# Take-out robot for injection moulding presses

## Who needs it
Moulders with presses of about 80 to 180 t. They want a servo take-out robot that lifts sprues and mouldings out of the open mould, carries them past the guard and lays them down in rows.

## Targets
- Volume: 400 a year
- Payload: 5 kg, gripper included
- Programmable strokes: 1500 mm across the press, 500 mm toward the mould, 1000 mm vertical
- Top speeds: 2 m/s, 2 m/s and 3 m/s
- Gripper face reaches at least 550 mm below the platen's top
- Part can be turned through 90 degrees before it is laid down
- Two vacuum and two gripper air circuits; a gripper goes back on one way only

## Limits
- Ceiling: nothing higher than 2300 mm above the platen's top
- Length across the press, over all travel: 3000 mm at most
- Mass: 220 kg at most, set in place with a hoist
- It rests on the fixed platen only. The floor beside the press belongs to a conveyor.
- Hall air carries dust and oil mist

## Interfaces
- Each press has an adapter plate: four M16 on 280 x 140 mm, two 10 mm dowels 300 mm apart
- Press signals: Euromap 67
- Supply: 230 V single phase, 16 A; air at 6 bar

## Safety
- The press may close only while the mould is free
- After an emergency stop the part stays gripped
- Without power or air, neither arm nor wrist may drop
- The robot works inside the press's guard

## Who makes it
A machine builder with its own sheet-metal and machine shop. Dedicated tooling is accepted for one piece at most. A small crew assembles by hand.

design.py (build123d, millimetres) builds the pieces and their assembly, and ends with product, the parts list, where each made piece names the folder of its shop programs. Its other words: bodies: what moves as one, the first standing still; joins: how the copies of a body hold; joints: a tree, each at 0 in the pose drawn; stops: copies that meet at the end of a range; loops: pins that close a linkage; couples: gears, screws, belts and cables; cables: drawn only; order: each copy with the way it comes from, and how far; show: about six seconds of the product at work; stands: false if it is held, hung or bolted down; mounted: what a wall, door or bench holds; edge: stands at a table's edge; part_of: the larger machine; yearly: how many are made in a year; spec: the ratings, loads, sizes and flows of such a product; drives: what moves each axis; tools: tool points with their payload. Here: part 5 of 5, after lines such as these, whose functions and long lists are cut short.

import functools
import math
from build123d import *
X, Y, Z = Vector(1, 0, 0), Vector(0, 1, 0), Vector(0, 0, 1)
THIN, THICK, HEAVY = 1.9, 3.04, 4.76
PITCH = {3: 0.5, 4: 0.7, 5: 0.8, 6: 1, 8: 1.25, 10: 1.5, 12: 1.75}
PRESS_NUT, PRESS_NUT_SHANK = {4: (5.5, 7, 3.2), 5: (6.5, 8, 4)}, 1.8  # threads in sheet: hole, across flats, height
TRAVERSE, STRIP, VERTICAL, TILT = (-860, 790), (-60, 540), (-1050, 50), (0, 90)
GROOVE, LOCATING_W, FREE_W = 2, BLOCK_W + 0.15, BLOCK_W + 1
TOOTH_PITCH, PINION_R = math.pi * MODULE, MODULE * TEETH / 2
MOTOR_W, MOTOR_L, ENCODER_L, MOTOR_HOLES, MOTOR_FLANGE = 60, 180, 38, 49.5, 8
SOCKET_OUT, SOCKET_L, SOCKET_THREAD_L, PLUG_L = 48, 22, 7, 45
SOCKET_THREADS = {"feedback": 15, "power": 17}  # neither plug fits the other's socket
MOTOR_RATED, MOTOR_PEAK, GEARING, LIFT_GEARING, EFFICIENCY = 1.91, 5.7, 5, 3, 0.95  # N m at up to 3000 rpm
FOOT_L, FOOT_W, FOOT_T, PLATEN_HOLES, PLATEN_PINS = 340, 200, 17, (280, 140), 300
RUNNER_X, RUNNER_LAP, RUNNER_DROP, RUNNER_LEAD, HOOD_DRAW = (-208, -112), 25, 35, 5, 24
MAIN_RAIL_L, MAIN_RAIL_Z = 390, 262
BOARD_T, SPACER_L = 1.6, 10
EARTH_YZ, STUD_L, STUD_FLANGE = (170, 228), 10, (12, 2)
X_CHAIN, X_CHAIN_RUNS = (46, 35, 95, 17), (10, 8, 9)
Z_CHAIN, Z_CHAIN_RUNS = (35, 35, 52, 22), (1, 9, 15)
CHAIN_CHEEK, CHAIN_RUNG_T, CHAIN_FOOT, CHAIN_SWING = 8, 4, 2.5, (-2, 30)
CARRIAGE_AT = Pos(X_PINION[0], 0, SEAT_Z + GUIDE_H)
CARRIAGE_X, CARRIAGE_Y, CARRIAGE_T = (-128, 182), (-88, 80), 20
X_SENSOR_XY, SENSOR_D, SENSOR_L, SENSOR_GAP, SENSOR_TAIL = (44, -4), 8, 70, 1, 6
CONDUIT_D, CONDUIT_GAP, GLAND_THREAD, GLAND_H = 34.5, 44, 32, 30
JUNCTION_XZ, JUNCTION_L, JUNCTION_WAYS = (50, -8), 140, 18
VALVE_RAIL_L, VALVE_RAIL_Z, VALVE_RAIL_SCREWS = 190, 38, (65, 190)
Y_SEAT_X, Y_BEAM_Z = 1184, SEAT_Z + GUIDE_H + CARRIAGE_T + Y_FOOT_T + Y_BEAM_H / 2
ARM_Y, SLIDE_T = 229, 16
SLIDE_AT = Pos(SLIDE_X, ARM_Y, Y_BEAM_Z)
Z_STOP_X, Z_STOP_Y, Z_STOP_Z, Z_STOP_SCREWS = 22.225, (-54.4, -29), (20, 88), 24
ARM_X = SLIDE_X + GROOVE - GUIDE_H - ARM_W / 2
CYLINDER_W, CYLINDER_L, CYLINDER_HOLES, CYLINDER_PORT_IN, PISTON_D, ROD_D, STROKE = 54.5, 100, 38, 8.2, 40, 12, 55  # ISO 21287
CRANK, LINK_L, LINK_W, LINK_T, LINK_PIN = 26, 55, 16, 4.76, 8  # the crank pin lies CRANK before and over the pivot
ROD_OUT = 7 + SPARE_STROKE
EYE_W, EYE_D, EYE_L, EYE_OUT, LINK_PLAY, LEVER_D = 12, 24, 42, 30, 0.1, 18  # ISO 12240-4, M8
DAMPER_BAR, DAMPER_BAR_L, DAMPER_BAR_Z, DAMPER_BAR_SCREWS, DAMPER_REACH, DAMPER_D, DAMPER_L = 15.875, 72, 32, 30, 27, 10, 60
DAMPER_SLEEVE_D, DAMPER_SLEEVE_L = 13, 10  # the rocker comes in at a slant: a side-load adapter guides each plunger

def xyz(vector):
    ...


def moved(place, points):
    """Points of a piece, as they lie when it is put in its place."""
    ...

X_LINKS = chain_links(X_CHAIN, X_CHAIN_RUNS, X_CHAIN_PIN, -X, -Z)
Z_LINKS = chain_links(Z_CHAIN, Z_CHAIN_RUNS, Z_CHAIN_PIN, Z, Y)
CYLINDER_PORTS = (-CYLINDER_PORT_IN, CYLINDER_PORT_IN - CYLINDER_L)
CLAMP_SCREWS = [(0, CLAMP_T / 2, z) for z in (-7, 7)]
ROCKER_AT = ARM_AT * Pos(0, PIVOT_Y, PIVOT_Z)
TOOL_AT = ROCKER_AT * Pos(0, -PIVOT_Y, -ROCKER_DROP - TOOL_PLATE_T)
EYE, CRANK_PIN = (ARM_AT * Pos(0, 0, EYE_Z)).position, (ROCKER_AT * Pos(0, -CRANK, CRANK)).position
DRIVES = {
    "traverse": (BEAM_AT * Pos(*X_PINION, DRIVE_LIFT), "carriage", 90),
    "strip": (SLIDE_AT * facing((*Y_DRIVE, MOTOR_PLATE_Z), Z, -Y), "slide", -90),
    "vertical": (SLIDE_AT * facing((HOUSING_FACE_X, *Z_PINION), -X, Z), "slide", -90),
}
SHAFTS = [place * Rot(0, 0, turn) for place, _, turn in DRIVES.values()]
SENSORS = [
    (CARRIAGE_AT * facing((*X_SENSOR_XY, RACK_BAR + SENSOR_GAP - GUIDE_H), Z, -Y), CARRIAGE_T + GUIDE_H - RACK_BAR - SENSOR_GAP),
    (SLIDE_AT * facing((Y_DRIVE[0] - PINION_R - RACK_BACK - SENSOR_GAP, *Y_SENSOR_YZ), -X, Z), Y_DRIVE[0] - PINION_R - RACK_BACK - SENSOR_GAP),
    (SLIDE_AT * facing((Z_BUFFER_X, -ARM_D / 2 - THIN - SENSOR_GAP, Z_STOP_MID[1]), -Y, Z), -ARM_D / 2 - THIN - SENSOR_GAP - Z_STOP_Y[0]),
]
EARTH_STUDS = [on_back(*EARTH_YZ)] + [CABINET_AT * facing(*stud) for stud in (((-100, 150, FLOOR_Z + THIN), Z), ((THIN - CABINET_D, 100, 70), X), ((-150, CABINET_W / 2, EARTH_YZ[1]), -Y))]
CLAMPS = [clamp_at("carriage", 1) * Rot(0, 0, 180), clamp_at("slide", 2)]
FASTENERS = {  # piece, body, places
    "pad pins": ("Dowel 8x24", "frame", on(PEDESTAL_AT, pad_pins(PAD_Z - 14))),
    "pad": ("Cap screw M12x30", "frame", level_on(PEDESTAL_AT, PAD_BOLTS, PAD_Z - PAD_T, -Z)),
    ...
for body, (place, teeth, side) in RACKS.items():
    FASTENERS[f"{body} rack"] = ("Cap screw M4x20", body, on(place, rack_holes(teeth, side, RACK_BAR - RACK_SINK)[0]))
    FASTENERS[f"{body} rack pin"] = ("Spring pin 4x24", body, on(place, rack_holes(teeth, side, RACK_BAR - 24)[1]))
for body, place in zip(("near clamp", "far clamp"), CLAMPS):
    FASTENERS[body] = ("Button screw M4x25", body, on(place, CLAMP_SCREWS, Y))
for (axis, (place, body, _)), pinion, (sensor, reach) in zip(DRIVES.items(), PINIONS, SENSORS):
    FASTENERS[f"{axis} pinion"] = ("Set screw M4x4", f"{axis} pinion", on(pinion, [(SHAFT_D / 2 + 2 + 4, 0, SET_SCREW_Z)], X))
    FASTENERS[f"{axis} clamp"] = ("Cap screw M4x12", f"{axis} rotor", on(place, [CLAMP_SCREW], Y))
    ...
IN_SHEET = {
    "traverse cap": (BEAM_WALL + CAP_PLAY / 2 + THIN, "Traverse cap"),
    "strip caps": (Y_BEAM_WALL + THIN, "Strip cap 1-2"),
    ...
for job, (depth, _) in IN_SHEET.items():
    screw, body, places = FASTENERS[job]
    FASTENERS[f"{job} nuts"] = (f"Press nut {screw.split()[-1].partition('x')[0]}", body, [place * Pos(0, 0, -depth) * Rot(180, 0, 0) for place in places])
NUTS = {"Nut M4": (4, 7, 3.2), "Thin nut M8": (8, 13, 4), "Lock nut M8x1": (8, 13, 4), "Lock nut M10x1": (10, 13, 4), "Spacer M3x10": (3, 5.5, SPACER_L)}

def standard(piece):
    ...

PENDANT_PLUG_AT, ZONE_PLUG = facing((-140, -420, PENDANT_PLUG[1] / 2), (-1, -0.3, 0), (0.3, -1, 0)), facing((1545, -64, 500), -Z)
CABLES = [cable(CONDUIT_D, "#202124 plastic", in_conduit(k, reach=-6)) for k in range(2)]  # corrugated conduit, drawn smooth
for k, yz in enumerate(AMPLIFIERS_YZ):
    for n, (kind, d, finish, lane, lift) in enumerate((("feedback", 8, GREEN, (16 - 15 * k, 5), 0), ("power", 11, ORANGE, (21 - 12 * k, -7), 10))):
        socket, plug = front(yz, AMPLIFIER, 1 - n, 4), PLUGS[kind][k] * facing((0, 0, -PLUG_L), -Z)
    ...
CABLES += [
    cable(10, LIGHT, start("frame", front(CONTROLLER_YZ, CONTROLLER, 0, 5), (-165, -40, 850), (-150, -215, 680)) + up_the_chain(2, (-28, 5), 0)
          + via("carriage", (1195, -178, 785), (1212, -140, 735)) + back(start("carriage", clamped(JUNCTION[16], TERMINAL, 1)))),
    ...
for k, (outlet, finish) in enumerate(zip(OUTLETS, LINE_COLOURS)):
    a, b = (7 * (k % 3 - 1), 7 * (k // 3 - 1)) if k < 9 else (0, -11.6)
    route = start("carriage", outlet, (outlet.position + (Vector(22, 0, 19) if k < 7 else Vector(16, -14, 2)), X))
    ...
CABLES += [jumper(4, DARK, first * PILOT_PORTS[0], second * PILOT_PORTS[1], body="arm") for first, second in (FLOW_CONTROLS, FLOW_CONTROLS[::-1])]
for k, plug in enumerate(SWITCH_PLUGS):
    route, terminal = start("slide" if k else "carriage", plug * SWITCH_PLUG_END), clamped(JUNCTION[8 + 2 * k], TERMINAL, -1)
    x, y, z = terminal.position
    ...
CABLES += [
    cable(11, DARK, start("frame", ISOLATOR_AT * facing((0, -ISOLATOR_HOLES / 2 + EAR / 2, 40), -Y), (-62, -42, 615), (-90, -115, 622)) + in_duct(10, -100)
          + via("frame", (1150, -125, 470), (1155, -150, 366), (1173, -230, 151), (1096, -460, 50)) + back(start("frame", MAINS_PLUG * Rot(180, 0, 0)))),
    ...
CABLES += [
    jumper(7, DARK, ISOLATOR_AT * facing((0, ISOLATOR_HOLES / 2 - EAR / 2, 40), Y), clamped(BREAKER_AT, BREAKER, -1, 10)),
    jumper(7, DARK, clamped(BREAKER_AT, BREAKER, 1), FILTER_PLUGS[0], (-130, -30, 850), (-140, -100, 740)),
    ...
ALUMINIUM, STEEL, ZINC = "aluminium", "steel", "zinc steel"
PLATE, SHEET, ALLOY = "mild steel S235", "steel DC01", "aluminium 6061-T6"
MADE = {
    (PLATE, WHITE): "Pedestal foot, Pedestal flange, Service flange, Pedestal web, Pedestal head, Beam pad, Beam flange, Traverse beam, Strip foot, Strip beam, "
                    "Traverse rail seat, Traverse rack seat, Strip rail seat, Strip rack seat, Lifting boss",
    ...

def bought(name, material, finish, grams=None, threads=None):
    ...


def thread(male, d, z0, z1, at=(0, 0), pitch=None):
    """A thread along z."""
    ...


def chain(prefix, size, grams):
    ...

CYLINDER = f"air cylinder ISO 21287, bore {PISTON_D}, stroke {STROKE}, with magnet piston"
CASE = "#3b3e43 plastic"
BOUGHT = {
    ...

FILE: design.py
    "Motor plug": bought("keyed round plug M17, 7 poles, 630 V 14 A", "zinc", "chrome", 55, thread(False, SOCKET_THREADS["power"], 0, -SOCKET_THREAD_L - 1, pitch=1)),
    "Feedback plug": bought("keyed round signal plug M15, 12 poles, 60 V 3 A", "zinc", "chrome", 50, thread(False, SOCKET_THREADS["feedback"], 0, -SOCKET_THREAD_L - 1, pitch=1)),
    "Reference switch": bought("inductive switch M8x1, 24 V PNP, 2 mm", "brass C360", "chrome", 20, thread(True, SENSOR_D, 0, SENSOR_L - SENSOR_TAIL, pitch=1)),
    "Switch plug": bought("angled snap-on cable plug 8 mm, 3 poles, 60 V 3 A", "PA6", "black plastic", 6),
    "Sensor box": bought("distribution box for two M8 sensor plugs, 24 V 2 A, with moulded lead", "PA6-GF30", "black plastic", 25),
    "Lubricator": bought("automatic grease cartridge 60 ml, M10", "PA6", "#c9cbc4 plastic", 130, thread(True, 10, 0, -12)),
    "Greaser": bought("spring-loaded grease cup 10 ml, M10, with brush nozzle", "PA6", "#c9cbc4 plastic", 30, thread(True, 10, 0, -10)),
    "Tie mount": bought("self-adhesive mount for cable ties, 19 square", "PA6", "white plastic", 1),
    "Cable tie": bought("cable tie 4.8 with self-adhesive mount", "PA6", "black plastic", 2),
    "Grommet": bought("open cable grommet, bore 24, for a hole of 30 in sheet of 1.9", "rubber EPDM", "black rubber", 3),
    "Corner seal": bought("bead of polyurethane seam sealer", "rubber", "black rubber"),
    "Rim seal": bought("self-adhesive foam seal strip, 3 thick, pressed to 2", "rubber EPDM", "black rubber", 4),
    "Air filter": bought("louvred filter for a 120 mm fan, with exchangeable mat, IP54", "PA6 V0", "black plastic", 60),
    "Edge guard": bought("edge guard strip for 3 mm sheet", "rubber EPDM", "black rubber", 9),
    "Notch guard": bought("edge guard strip for 2 mm sheet", "rubber EPDM", "black rubber", 4),
    "Cable entry": bought("split cable entry frame with 14 clamping grommets, for strain relief", "PA6-GF30", "black plastic", 110),
    "Earth stud": bought("earthing weld stud M4 x 8 with a contact flange 12 x 2", "cold-heading steel C10C", STEEL, None, thread(True, 4, STUD_FLANGE[1], STUD_L)),
    "Servo amplifier": bought("servo amplifier 230 V, 5.5 A, 17 A peak, with safe torque off, dynamic brake and brake output 24 V 1 A", ALLOY, CASE, 1300),
    "Braking resistor": bought("braking resistor 47 ohm 200 W with thermal switch", ALLOY, ALUMINIUM, 500),
    "Controller": bought("three-axis robot controller 24 V 30 W, 24 inputs, 16 outputs", SHEET, ZINC, 1100),
    "Mains filter": bought("mains filter 250 V 16 A", SHEET, ZINC, 250),
    "Isolator": bought("isolator switch, two poles, 400 V 20 A, with earth terminal and extension shaft", "PA6-GF30 V0", CASE, 220),
    "Isolator handle": bought("door coupling handle for an isolator, 22 mm", "PA6-GF30", "black plastic", 50, thread(True, 22, -THIN, -16, pitch=1)),
    "Handle nut": bought("hex lock nut M22x1, 26 across flats, 2.5 high", "brass C360", "chrome", None, thread(False, 22, 0, 2.5, pitch=1)),
    "Main DIN rail": bought(f"DIN rail 35 x 7.5, {MAIN_RAIL_L} long", "galvanised steel DX51D", ZINC),
    "Junction DIN rail": bought(f"DIN rail 35 x 7.5, {JUNCTION_L} long", "galvanised steel DX51D", ZINC),
    "Valve DIN rail": bought(f"DIN rail 35 x 7.5, {VALVE_RAIL_L} long", "galvanised steel DX51D", ZINC),
    "Circuit breaker": bought("circuit breaker, two poles, 230 V C16, clips on a DIN rail", "PA6 V0", "#dcdcd6 plastic", 230),
    "Contactor": bought("contactor 400 V 18 A, coil 24 V, mirror contacts, clips on a DIN rail", "PA6 V0", "#8e9296 plastic", 480),
    "Safety relay": bought("two-channel safety relay 24 V, 6 A, with instant contacts and contacts delayed by 0.5 s, clips on a DIN rail", "PA6 V0", "#e8c419 plastic", 190),
    "Power supply": bought("power supply 230 V to 24 V 10 A, clips on a DIN rail", ALLOY, ALUMINIUM, 700),
    "Terminal": bought("terminal block 4 mm2, 800 V 32 A, clips on a DIN rail", "PA6 V0", "#9a9da0 plastic", 9),
    "Earth terminal": bought("protective earth terminal 4 mm2, clips on a DIN rail and contacts it", "PA6 V0", "#b9c431 plastic", 13),
    "Fuse terminal": bought("fuse terminal 4 mm2 with its 5 x 20 fuse and a bridge to its neighbours, 250 V 6.3 A, clips on a DIN rail", "PA6 V0", "black plastic", 16),
    "Fan": bought("cabinet fan 24 V 4 W, 120 square, 25 deep", "PBT-GF30", "black plastic", 172),
    **chain("Traverse", X_CHAIN, 48),
    **chain("Vertical", Z_CHAIN, 28),
    "Filter regulator": bought("air service unit G1/4, 0.5 to 10 bar: lockable shut-off and exhaust valve, filter, regulator, gauge, pressure switch 24 V, bracket and push-in fittings", "zinc", CASE, 620),
    "Vacuum slice": bought("vacuum ejector with 24 V valve and vacuum switch, clips on a DIN rail", "PA6-GF30", "#b9bcc0 plastic", 75),
    "Valve slice": bought("5/2 solenoid valve 24 V 1 W, 8 bar, clips on a DIN rail", "PA6-GF30", CASE, 70),
    "Wrist valve slice": bought("5/3 solenoid valve with two coils 24 V 1 W, vented in the middle, 8 bar, clips on a DIN rail", "PA6-GF30", CASE, 80),
    "Single valve slice": bought("3/2 solenoid valve 24 V 1 W, 8 bar, clips on a DIN rail", "PA6-GF30", CASE, 65),
    "Air supply block": bought("air supply block with through port and silencer for valve slices, clips on a DIN rail", "PA6-GF30", "black plastic", 60),
    "Air end block": bought("air supply block with one port and silencer for valve slices, clips on a DIN rail", "PA6-GF30", "black plastic", 60),
    "Stack end plate": bought("end plate that shuts and ties a stack of valve slices, clips on a DIN rail", "PA6-GF30", "black plastic", 20),
    "Conduit gland": bought("conduit gland M32x1.5 for corrugated conduit 34.5", "PA6", "black plastic", 30, thread(True, GLAND_THREAD, 0, -11, pitch=1.5)),
    "Gland nut": bought("hex lock nut M32x1.5, 36 across flats, 4 high", "brass C360", "chrome", None, thread(False, GLAND_THREAD, 0, 4, pitch=1.5)),
    "Tube fitting": bought("push-in fitting M5 for 6 mm tube", "brass C360", "black plastic", 5, thread(True, 5, 0, -4)),

    "Tool fitting": bought("self-sealing push-in fitting M5 for 6 mm tube", "brass C360", "#e08a78 plastic", 6, thread(True, 5, 0, -4)),
    "Wrist cylinder": bought(CYLINDER, ALLOY, ALUMINIUM, 470, [{"male": False, "d": 9.73, "pitch": 0.907, "from": [-CYLINDER_W / 2, 0, z], "to": [7.5 - CYLINDER_W / 2, 0, z]} for z in CYLINDER_PORTS]),
    "Piston rod": bought(CYLINDER, "stainless steel 304", STEEL, 140, thread(False, 8, -CYLINDER_L - ROD_OUT, 14 - CYLINDER_L - ROD_OUT)),
    "Cylinder switch": bought("magnetic cylinder switch 24 V PNP, clips into a T-groove, with locking screw", "PA6", "black plastic", 6),
    "Flow control": bought("one-way flow control with pilot-operated check valve, G1/8, for 6 mm tube", "brass C360", CASE, 35, thread(True, 9.73, 0, -6, pitch=0.907)),
    "Rod eye": bought("rod end M8, male, bore 8, lined with PTFE, ISO 12240-4", "steel C45", ZINC, None, thread(True, 8, EYE_L - 25, EYE_L)),
    "Link pin": bought("hardened headed pin 8 with a groove for a clip, grip 22", "steel C45", STEEL),
    "Link clip": {"bought": "DIN6799 6"},
    "Pivot shim": bought("shim ring 10 x 16 x 0.2, DIN 988", SHEET, STEEL),
    "Shock absorber": bought("hydraulic shock absorber M10x1, stroke 8, 10 J, with side-load adapter for 25 degrees and polymer cap", "steel C45", "blackened steel", 31, thread(True, DAMPER_D, DAMPER_SLEEVE_L, DAMPER_L - 5, pitch=1)),
    "Spring pin 4x24": bought("slotted spring pin ISO 8752 4 x 24", "steel C45", "blackened steel"),
    "Pivot bush": bought("oil-soaked bronze bush with flange, 10 / 16, 10 long", "sintered bronze", "bronze"),
    "Crank bush": bought("wrapped composite bush 8 x 10 x 12", SHEET, ZINC),
    "Conduit clamp": bought("twin clamp for corrugated conduit 34.5", "PA6", "black plastic", 40, [{"male": False, "d": 4, "pitch": PITCH[4], "from": [x, y, z], "to": [x, -y, z]} for x, y, z in CLAMP_SCREWS]),
    "Press plug": bought("heavy-duty plug, 50 poles, 250 V 10 A, Euromap 67", "aluminium A380", "#9a9da0 paint", 450),
    "Mains plug": bought("industrial plug IEC 60309, 2P+E, 230 V 16 A", "PA6 V0", "#2a62c9 plastic", 130),
    "Guard plug": bought("keyed round cable plug M23, 6 poles, 60 V 8 A", "zinc", "chrome", 90),
    "Pendant plug": bought("keyed rectangular cable plug, 17 poles, 60 V 6 A", "aluminium A380", "#9a9da0 paint", 110),
    "Lead plug": bought("keyed round cable plug with bayonet, 3 poles, 50 V 5 A", "PA6 V0", "#9a9da0 plastic", 60),
    "Air coupling": bought("push-in coupling for 10 mm tube", "PA6", "black plastic", 12),
    "Pin clip": {"bought": "DIN6799 8"},
    "Lock nut M8x1": bought("hex lock nut M8x1, 13 across flats, 4 high", "brass C360", "chrome", None, thread(False, 8, 0, 4, pitch=1)),
    "Lock nut M10x1": bought("hex lock nut M10x1, 13 across flats, 4 high", "steel C45", ZINC, None, thread(False, DAMPER_D, 0, 4, pitch=1)),
    **{f"Press nut M{m}": bought(f"hexagon press nut M{m} with knurled shank, for sheet from 1.9", "bolt steel 23MnB4", ZINC, None, thread(False, m, -PRESS_NUT_SHANK, height)) for m, (_, _, height) in PRESS_NUT.items()},
    "Spacer M3x10": bought("hex spacer M3 x 10, inside thread", "brass C360", "chrome", None, thread(False, 3, 0, SPACER_L)),
}
pieces = {name: {"folder": name.lower().replace(" ", "_"), "material": material, "finish": finish} for (material, finish), names in MADE.items() for name in names.split(", ")}
pieces |= {kind: {"bought": standard(kind), "finish": STEEL if kind.startswith("Dowel") else ZINC} for kind, _, _ in FASTENERS.values() if kind not in BOUGHT} | BOUGHT
for name, (switch, reach), datum, length in zip(("Traverse carriage", "Strip carriage", "Arm stop"), SENSORS, (CARRIAGE_AT, SLIDE_AT, SLIDE_AT), (CARRIAGE_T + GROOVE, SLIDE_T, Z_STOP_Y[1] - Z_STOP_Y[0])):
    mouth, end = moved(datum.inverse() * switch, [(0, 0, reach), (0, 0, reach - length)])
    pieces[name]["threads"] = [{"male": False, "d": SENSOR_D, "pitch": 1, "from": list(mouth), "to": list(end)}]
pieces["Damper bar"]["threads"] = [t for s in (-1, 1) for t in thread(False, DAMPER_D, DAMPER_BAR / 2, -DAMPER_BAR / 2, (0, s * DAMPER_REACH), 1)]


def copies(text):
    """Names of copies: "Key" is Key-1, "Key 2" is Key-2, and "Key 1-3" are the first three."""
    names = []
    for item in text.split(", "):
        piece, _, numbers = item.rpartition(" ")
        first, _, last = numbers.partition("-")
        if item in pieces:
            piece, first = item, 1
        names += [f"{piece}-{k}" for k in range(int(first), int(last or first) + 1)]
    return names


HOLDING, counts = {}, {}  # the names of the copies in each line of FASTENERS
for job, (kind, _, places) in FASTENERS.items():
    HOLDING[job] = copies(f"{kind} {counts.get(kind, 0) + 1}-{counts.get(kind, 0) + len(places)}")
    counts[kind] = counts.get(kind, 0) + len(places)
NUTS_IN = {}  # each sheet's press nuts, with their places
for job, (_, sheets) in IN_SHEET.items():
    nuts = HOLDING[f"{job} nuts"]
    for sheet, nut, place in zip(copies(sheets) * len(nuts), nuts, FASTENERS[f"{job} nuts"][2]):
        NUTS_IN.setdefault(sheet, {})[nut] = place

# The pieces of each drive: its gearbox's and its motor's name, and their number
UNITS = {"traverse": ("Gearbox", "Servo", 1), "strip": ("Gearbox", "Servo", 2), "vertical": ("Lift gearbox", "Lift servo", 1)}
CHAINS = {"traverse": (X_LINKS, X_CHAIN, X_CHAIN_RUNS, "carriage", "frame"), "vertical": (Z_LINKS, Z_CHAIN, Z_CHAIN_RUNS, "arm", "slide")}

SLICE_NAMES = "Vacuum slice 1-2, Valve slice, Single valve slice, Wrist valve slice, Air supply block, Air end block, Stack end plate 1-2"
MAIN_ROW_NAMES = "Circuit breaker, Contactor, Safety relay 1-3, Power supply, Earth terminal 1-6, Terminal 1-4, Fuse terminal 1-5"
bodies = {
    "frame": copies("Pedestal foot"),
    "carriage": copies(
        "Traverse carriage, Long guide block 1-4, Stop block 1-2, Lubricator, Reference switch 1, Switch plug 1, Carriage frame, Edge guard, Chain shelf, Carriage housing, Junction DIN rail, Terminal 5-22, "
        f"Valve box, Valve lid, Notch guard, Valve DIN rail, {SLICE_NAMES}, Connection strip, Conduit gland 1-2, Gland nut 1-2, Traverse chain head, "
        "Strip foot, Strip beam, Strip rail seat 1-2, Strip rack seat, Lifting boss 2, Strip cap 1-2, Strip rail 1-2, Strip rack, Buffer bracket 3-4, Buffer 3-4"),
    "slide": copies(
        "Strip carriage, Guide block 1-6, Stop block 3, Motor plate, Pinion housing, Greaser 1-2, Arm stop, Arm buffer 1-2, Reference switch 2-3, Switch plug 2-3, "
        "Chain post, Conduit gland 3-4, Gland nut 3-4, Vertical chain tail"),
    "arm": copies(
        "Arm, Arm rail, Arm rack, Arm cap, Arm lug 1-2, Arm flag, Cable tie 1-5, Tow bracket, Vertical chain head, Connector panel, Sensor box, Tool manifold, Tube fitting 1-5, Tool fitting 1-5, "
        "Wrist cylinder, Cylinder switch 1-2, Flow control 1-2, Wrist fork, Damper bar, Shock absorber 1-2, Pivot pin, Pin clip"),
    "rod": copies("Piston rod, Rod eye"),
    "rocker": copies("Wrist rocker, Pivot bush 1-2, Pivot shim 1-2, Crank bush, Tool plate"),
    "link": copies("Wrist link 1-2, Link pin 1-2, Link clip 1-2"),
    "near clamp": copies("Conduit clamp 1"),
    "far clamp": copies("Conduit clamp 2"),
    "hanging plug": copies("Lead plug"),
}


def joint(name, kind, fixed, moves, at, axis, span=None, **more):
    return {"name": name, "type": kind, "on": fixed, "moves": moves, "at": xyz(at), "axis": xyz(axis), **({"range": list(span)} if span else {}), **more}


joints = [
    joint("traverse", "slide", "frame", "carriage", CARRIAGE_AT.position, X, TRAVERSE),
    joint("strip", "slide", "carriage", "slide", SLIDE_AT.position, Y, STRIP),
    joint("vertical", "slide", "slide", "arm", (ARM_X, ARM_Y, Y_BEAM_Z), Z, VERTICAL),
    joint("wrist", "hinge", "arm", "rocker", ROCKER_AT.position, X, TILT),
    joint("piston", "slide", "arm", "rod", EYE, -Z, (0, 2 * CRANK)),
    joint("wrist link", "hinge", "rocker", "link", CRANK_PIN, X),
    joint("near clamp", "hinge", "carriage", "near clamp", CLAMPS[0].position, CLAMPS[0].x_axis.direction, (-5, 5), slack=True),
    joint("far clamp", "hinge", "slide", "far clamp", CLAMPS[1].position, CLAMPS[1].x_axis.direction, (-5, 5), slack=True),
    joint("hanging plug", "hinge", "frame", "hanging plug", ZONE_PLUG.position, X, (-10, 10), slack=True),
]
loops = [{"between": ["link", "rod"], "at": xyz(EYE), "axis": xyz(X)}]
joins, couples, drives = [], [], []


def join(how, first, second):
    """Joins copies to one, or two lists in pairs."""
    first, second = (copies(text) if isinstance(text, str) else text for text in (first, second))
    joins.extend([a, b, how] for a, b in zip(first, second * len(first)))


for k, ((axis, (place, body, _)), (gears, motor, n), rack_name) in enumerate(zip(DRIVES.items(), UNITS.values(), ("Traverse rack-1", "Strip rack-1", "Arm rack-1")), 1):
    ratio, speed = (LIFT_GEARING, 3000) if axis == "vertical" else (GEARING, 2000)
    newtons = 1000 * ratio * EFFICIENCY / PINION_R  # for each N m of the motor
    bodies[body] += copies(f"{gears} flange {n}, {gears} ring {n}, Motor adapter {k}, {motor} motor {n}, Motor plug {k}, Feedback plug {k}")
    bodies[f"{axis} pinion"] = copies(f"{gears} shaft {n}, Key {k}, Pinion {k}")
    bodies[f"{axis} rotor"] = copies(f"{motor} rotor {n}, {gears} hub {n}")
    joints += [joint(f"{axis} {part}", "hinge", body, f"{axis} {part}", place.position, place.z_axis.direction) for part in ("pinion", "rotor")]
    couples.append({"follows": f"{axis} pinion", "drive": axis, "ratio": math.degrees(1 / PINION_R), "between": [f"Pinion-{k}", rack_name]})
    couples.append({"follows": f"{axis} rotor", "drive": f"{axis} pinion", "ratio": ratio, "between": copies(f"{gears} hub {n}, {gears} shaft {n}"), "unit": True})
    drives.append({"joint": axis, "by": copies(f"{motor} motor {n}, {motor} rotor {n}"), "rated": int(MOTOR_RATED * newtons), "peak": int(MOTOR_PEAK * newtons), "speed": speed, "brake": axis == "vertical"})
    join("clamp", f"{gears} hub {n}", f"{motor} rotor {n}")
# The arm with 5 kg weighs 180 N: the vertical drive holds 329 N for good and 984 at its peak, and its brake 580
# At 6 bar the cylinder (686 N in, 754 out) pulls the rocker on its stop at 0 degrees with 17 N m, and presses it on the other with 21
drives.append({"joint": "wrist", "by": copies("Wrist cylinder, Piston rod"), "rated": 15, "peak": 21, "speed": 180})


def chain_bends(axis, step=0):
    """The angle at each hinge, when the axis has gone back by so many double pitches."""
    links, _, (before, hinges, _), _, _ = CHAINS[axis]
    first = before + (step if axis == "vertical" else -step) + 1
    return [180 / hinges * (first <= k < first + hinges) for k in range(1, len(links) - 1)]


for axis, (links, _, _, head, tail) in CHAINS.items():
    for k, bend in enumerate(chain_bends(axis), 1):
        name = f"{axis} link {k}"
        bodies[name] = [f"{axis.capitalize()} chain link-{k}"]
        joints.append(joint(name, "hinge", f"{axis} link {k - 1}" if k > 1 else head, name, links[k].position, -links[k].y_axis.direction, [end - bend for end in CHAIN_SWING], limp=True))
    loops.append({"between": [name, tail], "at": xyz(links[-1].position), "axis": xyz(links[-1].y_axis.direction)})
for job, (_, body, _) in FASTENERS.items():
    bodies[body] += HOLDING[job]

for plate in ("Pedestal foot", "Pedestal head"):
    join("weld", "Pedestal flange, Service flange, Pedestal web 1-2", plate)
for flange in ("Pedestal flange", "Service flange"):
    join("weld", "Pedestal web 1-2", flange)
join("weld", "Beam pad, Beam flange, Traverse rail seat 1-2, Traverse rack seat, Lifting boss 1", "Traverse beam")
join("weld", "Strip foot, Strip rail seat 1-2, Strip rack seat, Lifting boss 2", "Strip beam")
join("weld", "Cabinet hood, Hood tab 1-2", "Cabinet top")
join("weld", "Hood runner 1-2", "Cabinet hood")
join("weld", "Earth stud 1-4", "Cabinet back, Cabinet floor, Cabinet skirt, Cabinet hood")
for sheet, nuts in NUTS_IN.items():
    join("press", list(nuts), [sheet])
join("press", HOLDING["pad pins"], "Pedestal head")
join("press", HOLDING["strip pins"], "Traverse carriage")
join("press", HOLDING["frame rack pin"], "Traverse rack")
join("press", HOLDING["carriage rack pin"], "Strip rack")
join("press", HOLDING["arm rack pin"], "Arm rack")
join("press", HOLDING["tool pins"], "Wrist rocker")
join("press", "Pivot bush 1-2, Crank bush", "Wrist rocker")
join("glue", "Tie mount 1-2", "Traverse beam")
join("glue", "Cable tie 1-5", "Arm")
join("glue", "Rim seal, Corner seal 1-2", "Cabinet back")
join("snap", "Pin clip, Link clip 1-2", "Pivot pin, Link pin 1-2")
join("snap", "Edge guard, Notch guard, Grommet", "Carriage frame, Valve lid, Cable duct")
join("snap", "Switch plug 1-3", "Reference switch 1-3")
join("snap", MAIN_ROW_NAMES, "Main DIN rail")
join("snap", "Terminal 5-22", "Junction DIN rail")
join("snap", SLICE_NAMES, "Valve DIN rail")
join("snap", "Cylinder switch 1-2", "Wrist cylinder")

# The controller brakes before the buffers, and without mains the shorted motors do. The buffers take the drives' full thrust and what speed is left,
# not a run at full speed; when one is crushed, its blocks are still wholly on their rails, and its stop hangs on two M8
stops = [
    {"joint": "traverse", "at": TRAVERSE[0], "between": ["Stop block-1", "Buffer-1"]},
    {"joint": "traverse", "at": TRAVERSE[1], "between": ["Stop block-2", "Buffer-2"]},
    {"joint": "strip", "at": STRIP[0], "between": ["Stop block-3", "Buffer-3"]},
    {"joint": "strip", "at": STRIP[1], "between": ["Stop block-3", "Buffer-4"]},
    {"joint": "vertical", "at": VERTICAL[0], "between": ["Arm lug-2", "Arm buffer-2"]},
    {"joint": "vertical", "at": VERTICAL[1], "between": ["Arm lug-1", "Arm buffer-1"]},
    *[{"joint": "wrist", "at": end, "between": ["Wrist rocker-1", f"Shock absorber-{k}"]} for k, end in enumerate(TILT, 1)],
]


def put(text, way=None, travel=40):
    """One step of the order; a name that begins with @ is a group."""
    return [{"put": [text] if text.startswith("@") else copies(text), **({"from": xyz(way), "travel": travel} if way is not None else {})}]


def guide(step, *moves):
    """The step with a way of several moves, from the place outward."""
    return [{"put": step[0]["put"], "path": [xyz(move) for move in moves]}]


def each(text, way, travel=40):
    return [{"put": [name], "from": xyz(way), "travel": travel} for name in copies(text)]


def group(name, steps, way, travel):
    return [{"group": name, "steps": steps}, *put(f"@{name}", way, travel)]


def along_axes(places, travel):
    """A step for each way that these fasteners come from."""
    ways = {}
    for name, place in places:
        ways.setdefault(tuple(xyz(place.z_axis.direction)), []).append(name)
    return [{"put": names, "from": list(way), "travel": travel} for way, names in ways.items()]


def fasten(*jobs, travel=None):
    steps = []
    for job in jobs:
        kind, _, places = FASTENERS[job]
        steps += along_axes(zip(HOLDING[job], places), travel or (14 if kind in NUTS else int(kind.rpartition("x")[2]) + 2))
    return steps


def press_nuts(text):
    return along_axes([nut for sheet in copies(text) for nut in NUTS_IN[sheet].items()], 4)


def with_nuts(text, way, travel=40):
    """Each sheet gets its press nuts on the bench, and is then put in."""
    return [step for sheet in copies(text) for step in group(sheet.lower(), [{"put": [sheet]}] + press_nuts(sheet.replace("-", " ")), way, travel)]


def earth(k):
    """A stud is welded to the bare sheet; its nut follows."""
    way = EARTH_STUDS[k - 1].z_axis.direction
    return put(f"Earth stud {k}", way, 10) + [{"put": [HOLDING["earth"][k - 1]], "from": xyz(way), "travel": STUD_L}]


def fit_drive(axis):
    (place, _, _), (gears, motor, n), k = DRIVES[axis], UNITS[axis], list(DRIVES).index(axis) + 1
    out = place.z_axis.direction
    bench = put(f"{gears} flange {n}, {gears} ring {n}, {gears} shaft {n}, {gears} hub {n}") + put(f"Key {k}", SHAFTS[k - 1].x_axis.direction, 10) + put(f"Pinion {k}", -out) + fasten(f"{axis} pinion", f"{axis} clamp")
    steps = group(f"{axis} gearbox", bench, out, 70) + fasten(f"{axis} gearbox") + put(f"Motor adapter {k}", out) + fasten(f"{axis} adapter")
    steps += put(f"{motor} motor {n}, {motor} rotor {n}", out) + fasten(f"{axis} motor", travel=MOTOR_L + 20)
    for plug, side in (("Feedback plug", 1), ("Motor plug", -1)):
        steps += guide(put(f"{plug} {k}"), -out * 10, 90 * (place.y_axis.direction * side if axis == "traverse" else place.x_axis.direction))
    tail = SENSORS[k - 1][0].z_axis.direction
    return steps + put(f"Reference switch {k}", tail, 70) + fasten(f"{axis} switch", travel=SENSOR_L) + put(f"Switch plug {k}", tail, 10)


def lay_chain(axis):
    """The links are sprung together one by one."""
    return [{"put": bodies[f"{axis} link {k}"], "in_place": "opened"} for k in range(1, len(CHAINS[axis][0]) - 1)]


order = [
    *put("Pedestal foot"), *put("Pedestal web 1-2", Z), *put("Pedestal flange", -X), *put("Service flange", X), *put("Pedestal head", Z), *fasten("pad pins"),
    *group("traverse beam", put("Traverse beam") + put("Beam pad", -Z) + put("Beam flange", -X) + put("Traverse rail seat 1-2, Traverse rack seat, Lifting boss 1", Z), Z, 60),
    *[step for name, place in zip(HOLDING["pad"], FASTENERS["pad"][2]) for step in guide([{"put": [name]}], -Z * 35, Y * place.position.Y * 2)],
    *put("Filter regulator", X), *fasten("regulator"), *put("Tie mount 1-2", -Y, 10),
    # Each rail and rack is pressed against its shoulder while its screws are tightened
    *put("Traverse rail 1-2, Traverse rack", Z), *fasten("frame rack pin", "traverse rails", "frame rack"),
    *put("Long guide block 1-2", X, 1100), *put("Long guide block 3-4", X, 920),
    *put("Buffer bracket 1-2", Z), *fasten("traverse buffers"), *put("Buffer 1", X, 55), *put("Buffer 2", -X, 55), *with_nuts("Traverse cap", X), *fasten("traverse cap"),
    *group("traverse carriage", put("Traverse carriage") + put("Stop block 1-2", -Z) + fasten("traverse stops", "strip pins"), Z, 60), *fasten("traverse blocks"),
    *group("strip beam", [
        *put("Strip beam"), *put("Strip foot", -Z), *put("Strip rail seat 1-2", -X), *put("Strip rack seat, Lifting boss 2", Z),
        *put("Strip rail 1-2", -X), *put("Strip rack", Z), *fasten("carriage rack pin", "strip rails", "carriage rack"),
        *put("Guide block 1-2", Y, 750), *put("Guide block 3-4", Y, 640), *put("Buffer bracket 3-4", -X), *fasten("strip buffers"), *put("Buffer 3", Y, 55), *put("Buffer 4", -Y, 55),
        *with_nuts("Strip cap 1", -Y), *with_nuts("Strip cap 2", Y), *fasten("strip caps")], Z, 60), *fasten("strip foot"),
    *fit_drive("traverse"), *put("Lubricator", Z),
    *group("strip carriage", [
        *put("Strip carriage"), *put("Guide block 5-6", -X), *fasten("vertical blocks"), *put("Stop block 3, Motor plate", X), *fasten("strip stop", "motor plate"),
        *put("Pinion housing", -X), *fasten("pinion housing")], -X, 160), *fasten("strip blocks"), *put("Greaser 1", Z), *put("Greaser 2", Y),
    *fit_drive("strip"),
    *group("arm", [
        *put("Arm"), *put("Arm rail", X), *put("Arm rack", -X), *put("Arm flag", -Y), *put("Arm cap", Z), *fasten("arm rack pin", "arm rail", "arm rack", "flag", "arm cap")], Z, 420),
    *group("arm stop", put("Arm stop") + put("Arm buffer 1", -Z, 15) + put("Arm buffer 2", Z, 15), -X, 100), *fasten("arm stop"), *put("Arm lug 1-2", -Y), *fasten("lugs"),
    *fit_drive("vertical"),
    *group("connector panel", [
        *put("Connector panel"), *put("Tool manifold", -Y), *put("Sensor box", Y), *fasten("manifold", "sensor box"), *put("Tube fitting 1-5", Z, 10), *put("Tool fitting 1-5", -Z, 10)], -X, 40),
    *with_nuts("Tow bracket", -X), *fasten("arm brackets"), *put("Cable tie 1-5", -X, 20),
    *group("wrist cylinder", put("Wrist cylinder, Piston rod") + put("Flow control 1-2", -X, 10), -Z, 30),
    *put("Wrist fork", -Z, 60), *fasten("wrist"), *each("Cylinder switch 1-2", X, 10),
    *group("rod eye", put("Rod eye") + put("Thin nut M8", Z, 20), -Z, 20),
    *group("damper bar", put("Damper bar") + put("Shock absorber 1-2", -Z, 55) + fasten("dampers", travel=35), -Z, 90), *fasten("damper bar"),
    # The links are pinned to the rocker on the bench; their upper pin slips in through the fork's cheek
    *group("rocker", [
        *put("Wrist rocker"), *put("Pivot bush 1, Crank bush", -X, 15), *put("Pivot bush 2", X, 15), *put("Pivot shim 1", -X, 10), *put("Pivot shim 2", X, 10),
        *fasten("tool pins"), *put("Tool plate", -Z), *fasten("tool plate"),
        *put("Wrist link 1", -X), *put("Wrist link 2", X), *put("Link pin 2", -X), *put("Link clip 2", -Y, 15)], -Z, 110),
    *put("Pivot pin", -X, 90), *put("Pin clip", -Y, 15), *put("Link pin 1", -X, 60), *put("Link clip 1", -Y, 40),
    *group("chain post", put("Chain post") + put("Conduit gland 3-4", Z, 15) + put("Gland nut 3-4", -Z, 12) + put("Vertical chain tail", -Y) + fasten("vertical chain, fixed"), Y, 70), *fasten("chain post"),
    *put("Vertical chain head", -X, 70), *fasten("vertical chain, moving"), *lay_chain("vertical"),
    *group("duct", put("Cable duct") + put("Grommet", Y, 10), -Y, 40), *with_nuts("Tray hanger 1-2", Z, 90), *fasten("hangers", "duct"),
    {"group": "tray", "steps": put("Chain tray") + press_nuts("Chain tray")}, *guide(put("@tray"), Z * 2, -Y * 6, Z * 3, -Y * 140), *fasten("tray", "tray side"), *put("Traverse chain tail", Z), *fasten("traverse chain, fixed"),
    *group("carriage frame", [
        *put("Carriage frame"), *press_nuts("Carriage frame"), *put("Edge guard", -Y, 10), *put("Conduit gland 1-2", Z, 15), *put("Gland nut 1-2", -Z, 12), *put("Junction DIN rail", -Y), *fasten("junction"), *each("Terminal 5-22", -Y, 10),
        *group("chain shelf", put("Chain shelf") + press_nuts("Chain shelf") + put("Traverse chain head", Z) + fasten("traverse chain, moving"), -Y, 40), *fasten("shelf")], -Y, 60), *fasten("carriage frame"),
    *lay_chain("traverse"),
    *group("valve box", [
        *put("Valve box"), *press_nuts("Valve box"), *put("Valve DIN rail", Z, 80), *fasten("valve rail", "valve rail nuts"), *each(SLICE_NAMES, Y, 10)], Z, 40), *fasten("valve box"),
    *group("connection strip", put("Connection strip") + fasten("strip board spacers", "strip board"), Z, 80), *fasten("strip board behind"),
    *group("valve lid", put("Valve lid") + put("Notch guard", -Z, 80), Z, 100), *fasten("valve lid"), *put("Carriage housing", -Y, 140), *fasten("housing"),
    *group("cabinet", [
        *put("Cabinet back"), *earth(1), *press_nuts("Cabinet back"), *put("Cable entry", -X), *put("Cable cowl, Tie bar", X), *fasten("cable entry", "cowl", "interface spacers", "interface behind"), *put("Interface board", -X), *fasten("interface"),
        *put("Servo amplifier 1-3, Braking resistor, Controller, Mains filter, Isolator, Main DIN rail", -X), *fasten("units", "main rail"),
        *each(MAIN_ROW_NAMES, -X, 10), *put("Corner seal 1-2", Z, 10), *put("Rim seal", -X, 10)], -X, 100), *fasten("cabinet"),
    *group("cabinet floor", put("Cabinet floor") + earth(2) + press_nuts("Cabinet floor") + put("Fan", Z) + put("Air filter 1", -Z) + fasten("fan", "fan nuts"), -X, 60), *fasten("floor"),
    *group("skirt", put("Cabinet skirt") + earth(3), -X, 320), *fasten("skirt"),
    {"group": "hood", "steps": [
        *put("Cabinet hood"), *put("Cabinet top", Z), *put("Hood tab 1-2", -Z), *put("Hood runner 1", Y), *put("Hood runner 2", -Y), *earth(4), *press_nuts("Hood tab 1-2, Cabinet hood"),
        *put("Air filter 2", Y), *fasten("vent"), *put("Isolator handle", -X, 20), *put("Handle nut", X, 20)]},
    *guide(put("@hood"), -X * HOOD_DRAW, Z * (RUNNER_DROP + 5), -X * 300), *fasten("hood", "hood side"),
    # The conduits and leads are laid before the covers close; these pieces on their ends and runs stand last
    *group("near clamp", put("Conduit clamp 1") + fasten("near clamp"), -Y, 60), *group("far clamp", put("Conduit clamp 2") + fasten("far clamp"), Z, 60),
    *put("Press plug, Mains plug, Guard plug, Pendant plug, Lead plug, Air coupling 1-2", -Y, 100),
]


def work_cycle():
    """Takes a moulding out and lays it down."""
    show, now = [], {"traverse": 0, "vertical": 0}

    def run(axis, goal, seconds, **also):
        start, way = now[axis], 1 if goal > now[axis] else -1
        for step in range(start + way, goal + way, way):
            drawn, last, bends = (chain_bends(axis, n) for n in (0, step - way, step))
            held = max(next(k for k, bend in enumerate(b) if bend) for b in (last, bends)) + 1
            move = {f"{axis} link {k + 1}": bend - drawn[k] for k, bend in enumerate(bends) if bend != last[k] or k < held - 1}
            move |= {name: a + (b - a) * (step - start) / (goal - start) for name, (a, b) in also.items()}
            show.append({"move": {axis: -2 * CHAINS[axis][1][0] * step, **move}, "seconds": round(seconds / abs(goal - start), 3), "steady": True})
        now[axis] = goal

    run("traverse", 8, 0.9, strip=(0, 300), wrist=TILT)
    run("vertical", 12, 0.9)
    show += [{"move": {"strip": 480}, "seconds": 0.4}, {"move": {"strip": 300}, "seconds": 0.4}]
    run("vertical", 0, 0.9)
    run("traverse", -6, 1.4, strip=(300, 100), wrist=TILT[::-1])
    run("vertical", 8, 0.6)
    run("vertical", 0, 0.6)
    run("traverse", 0, 0.7, strip=(100, 0))
    return show


product = {
    "name": "Three-axis servo take-out robot for injection moulding",
    "yearly": 400,
    "part_of": "injection moulding machine",
    "stands": False,
    "mounted": ["Pedestal foot-1"],  # it works inside the press's guard, so racks and rails lie open
    "edge": [0, 1, FOOT_W / 2 + 10],  # the mould opens below the platen's top
    "pieces": pieces,
    "bodies": bodies,
    "joins": joins,
    "joints": joints,
    "stops": stops,
    "loops": loops,
    "couples": couples,
    "drives": drives,
    "tools": [{"on": "Tool plate-1", "at": xyz(TOOL_AT.position), "payload_kg": 5}],
    "cables": CABLES,
    "order": order,
    "show": work_cycle(),
    "spec": {"grams": 175000, "volts": 230, "watts": 2500},
}
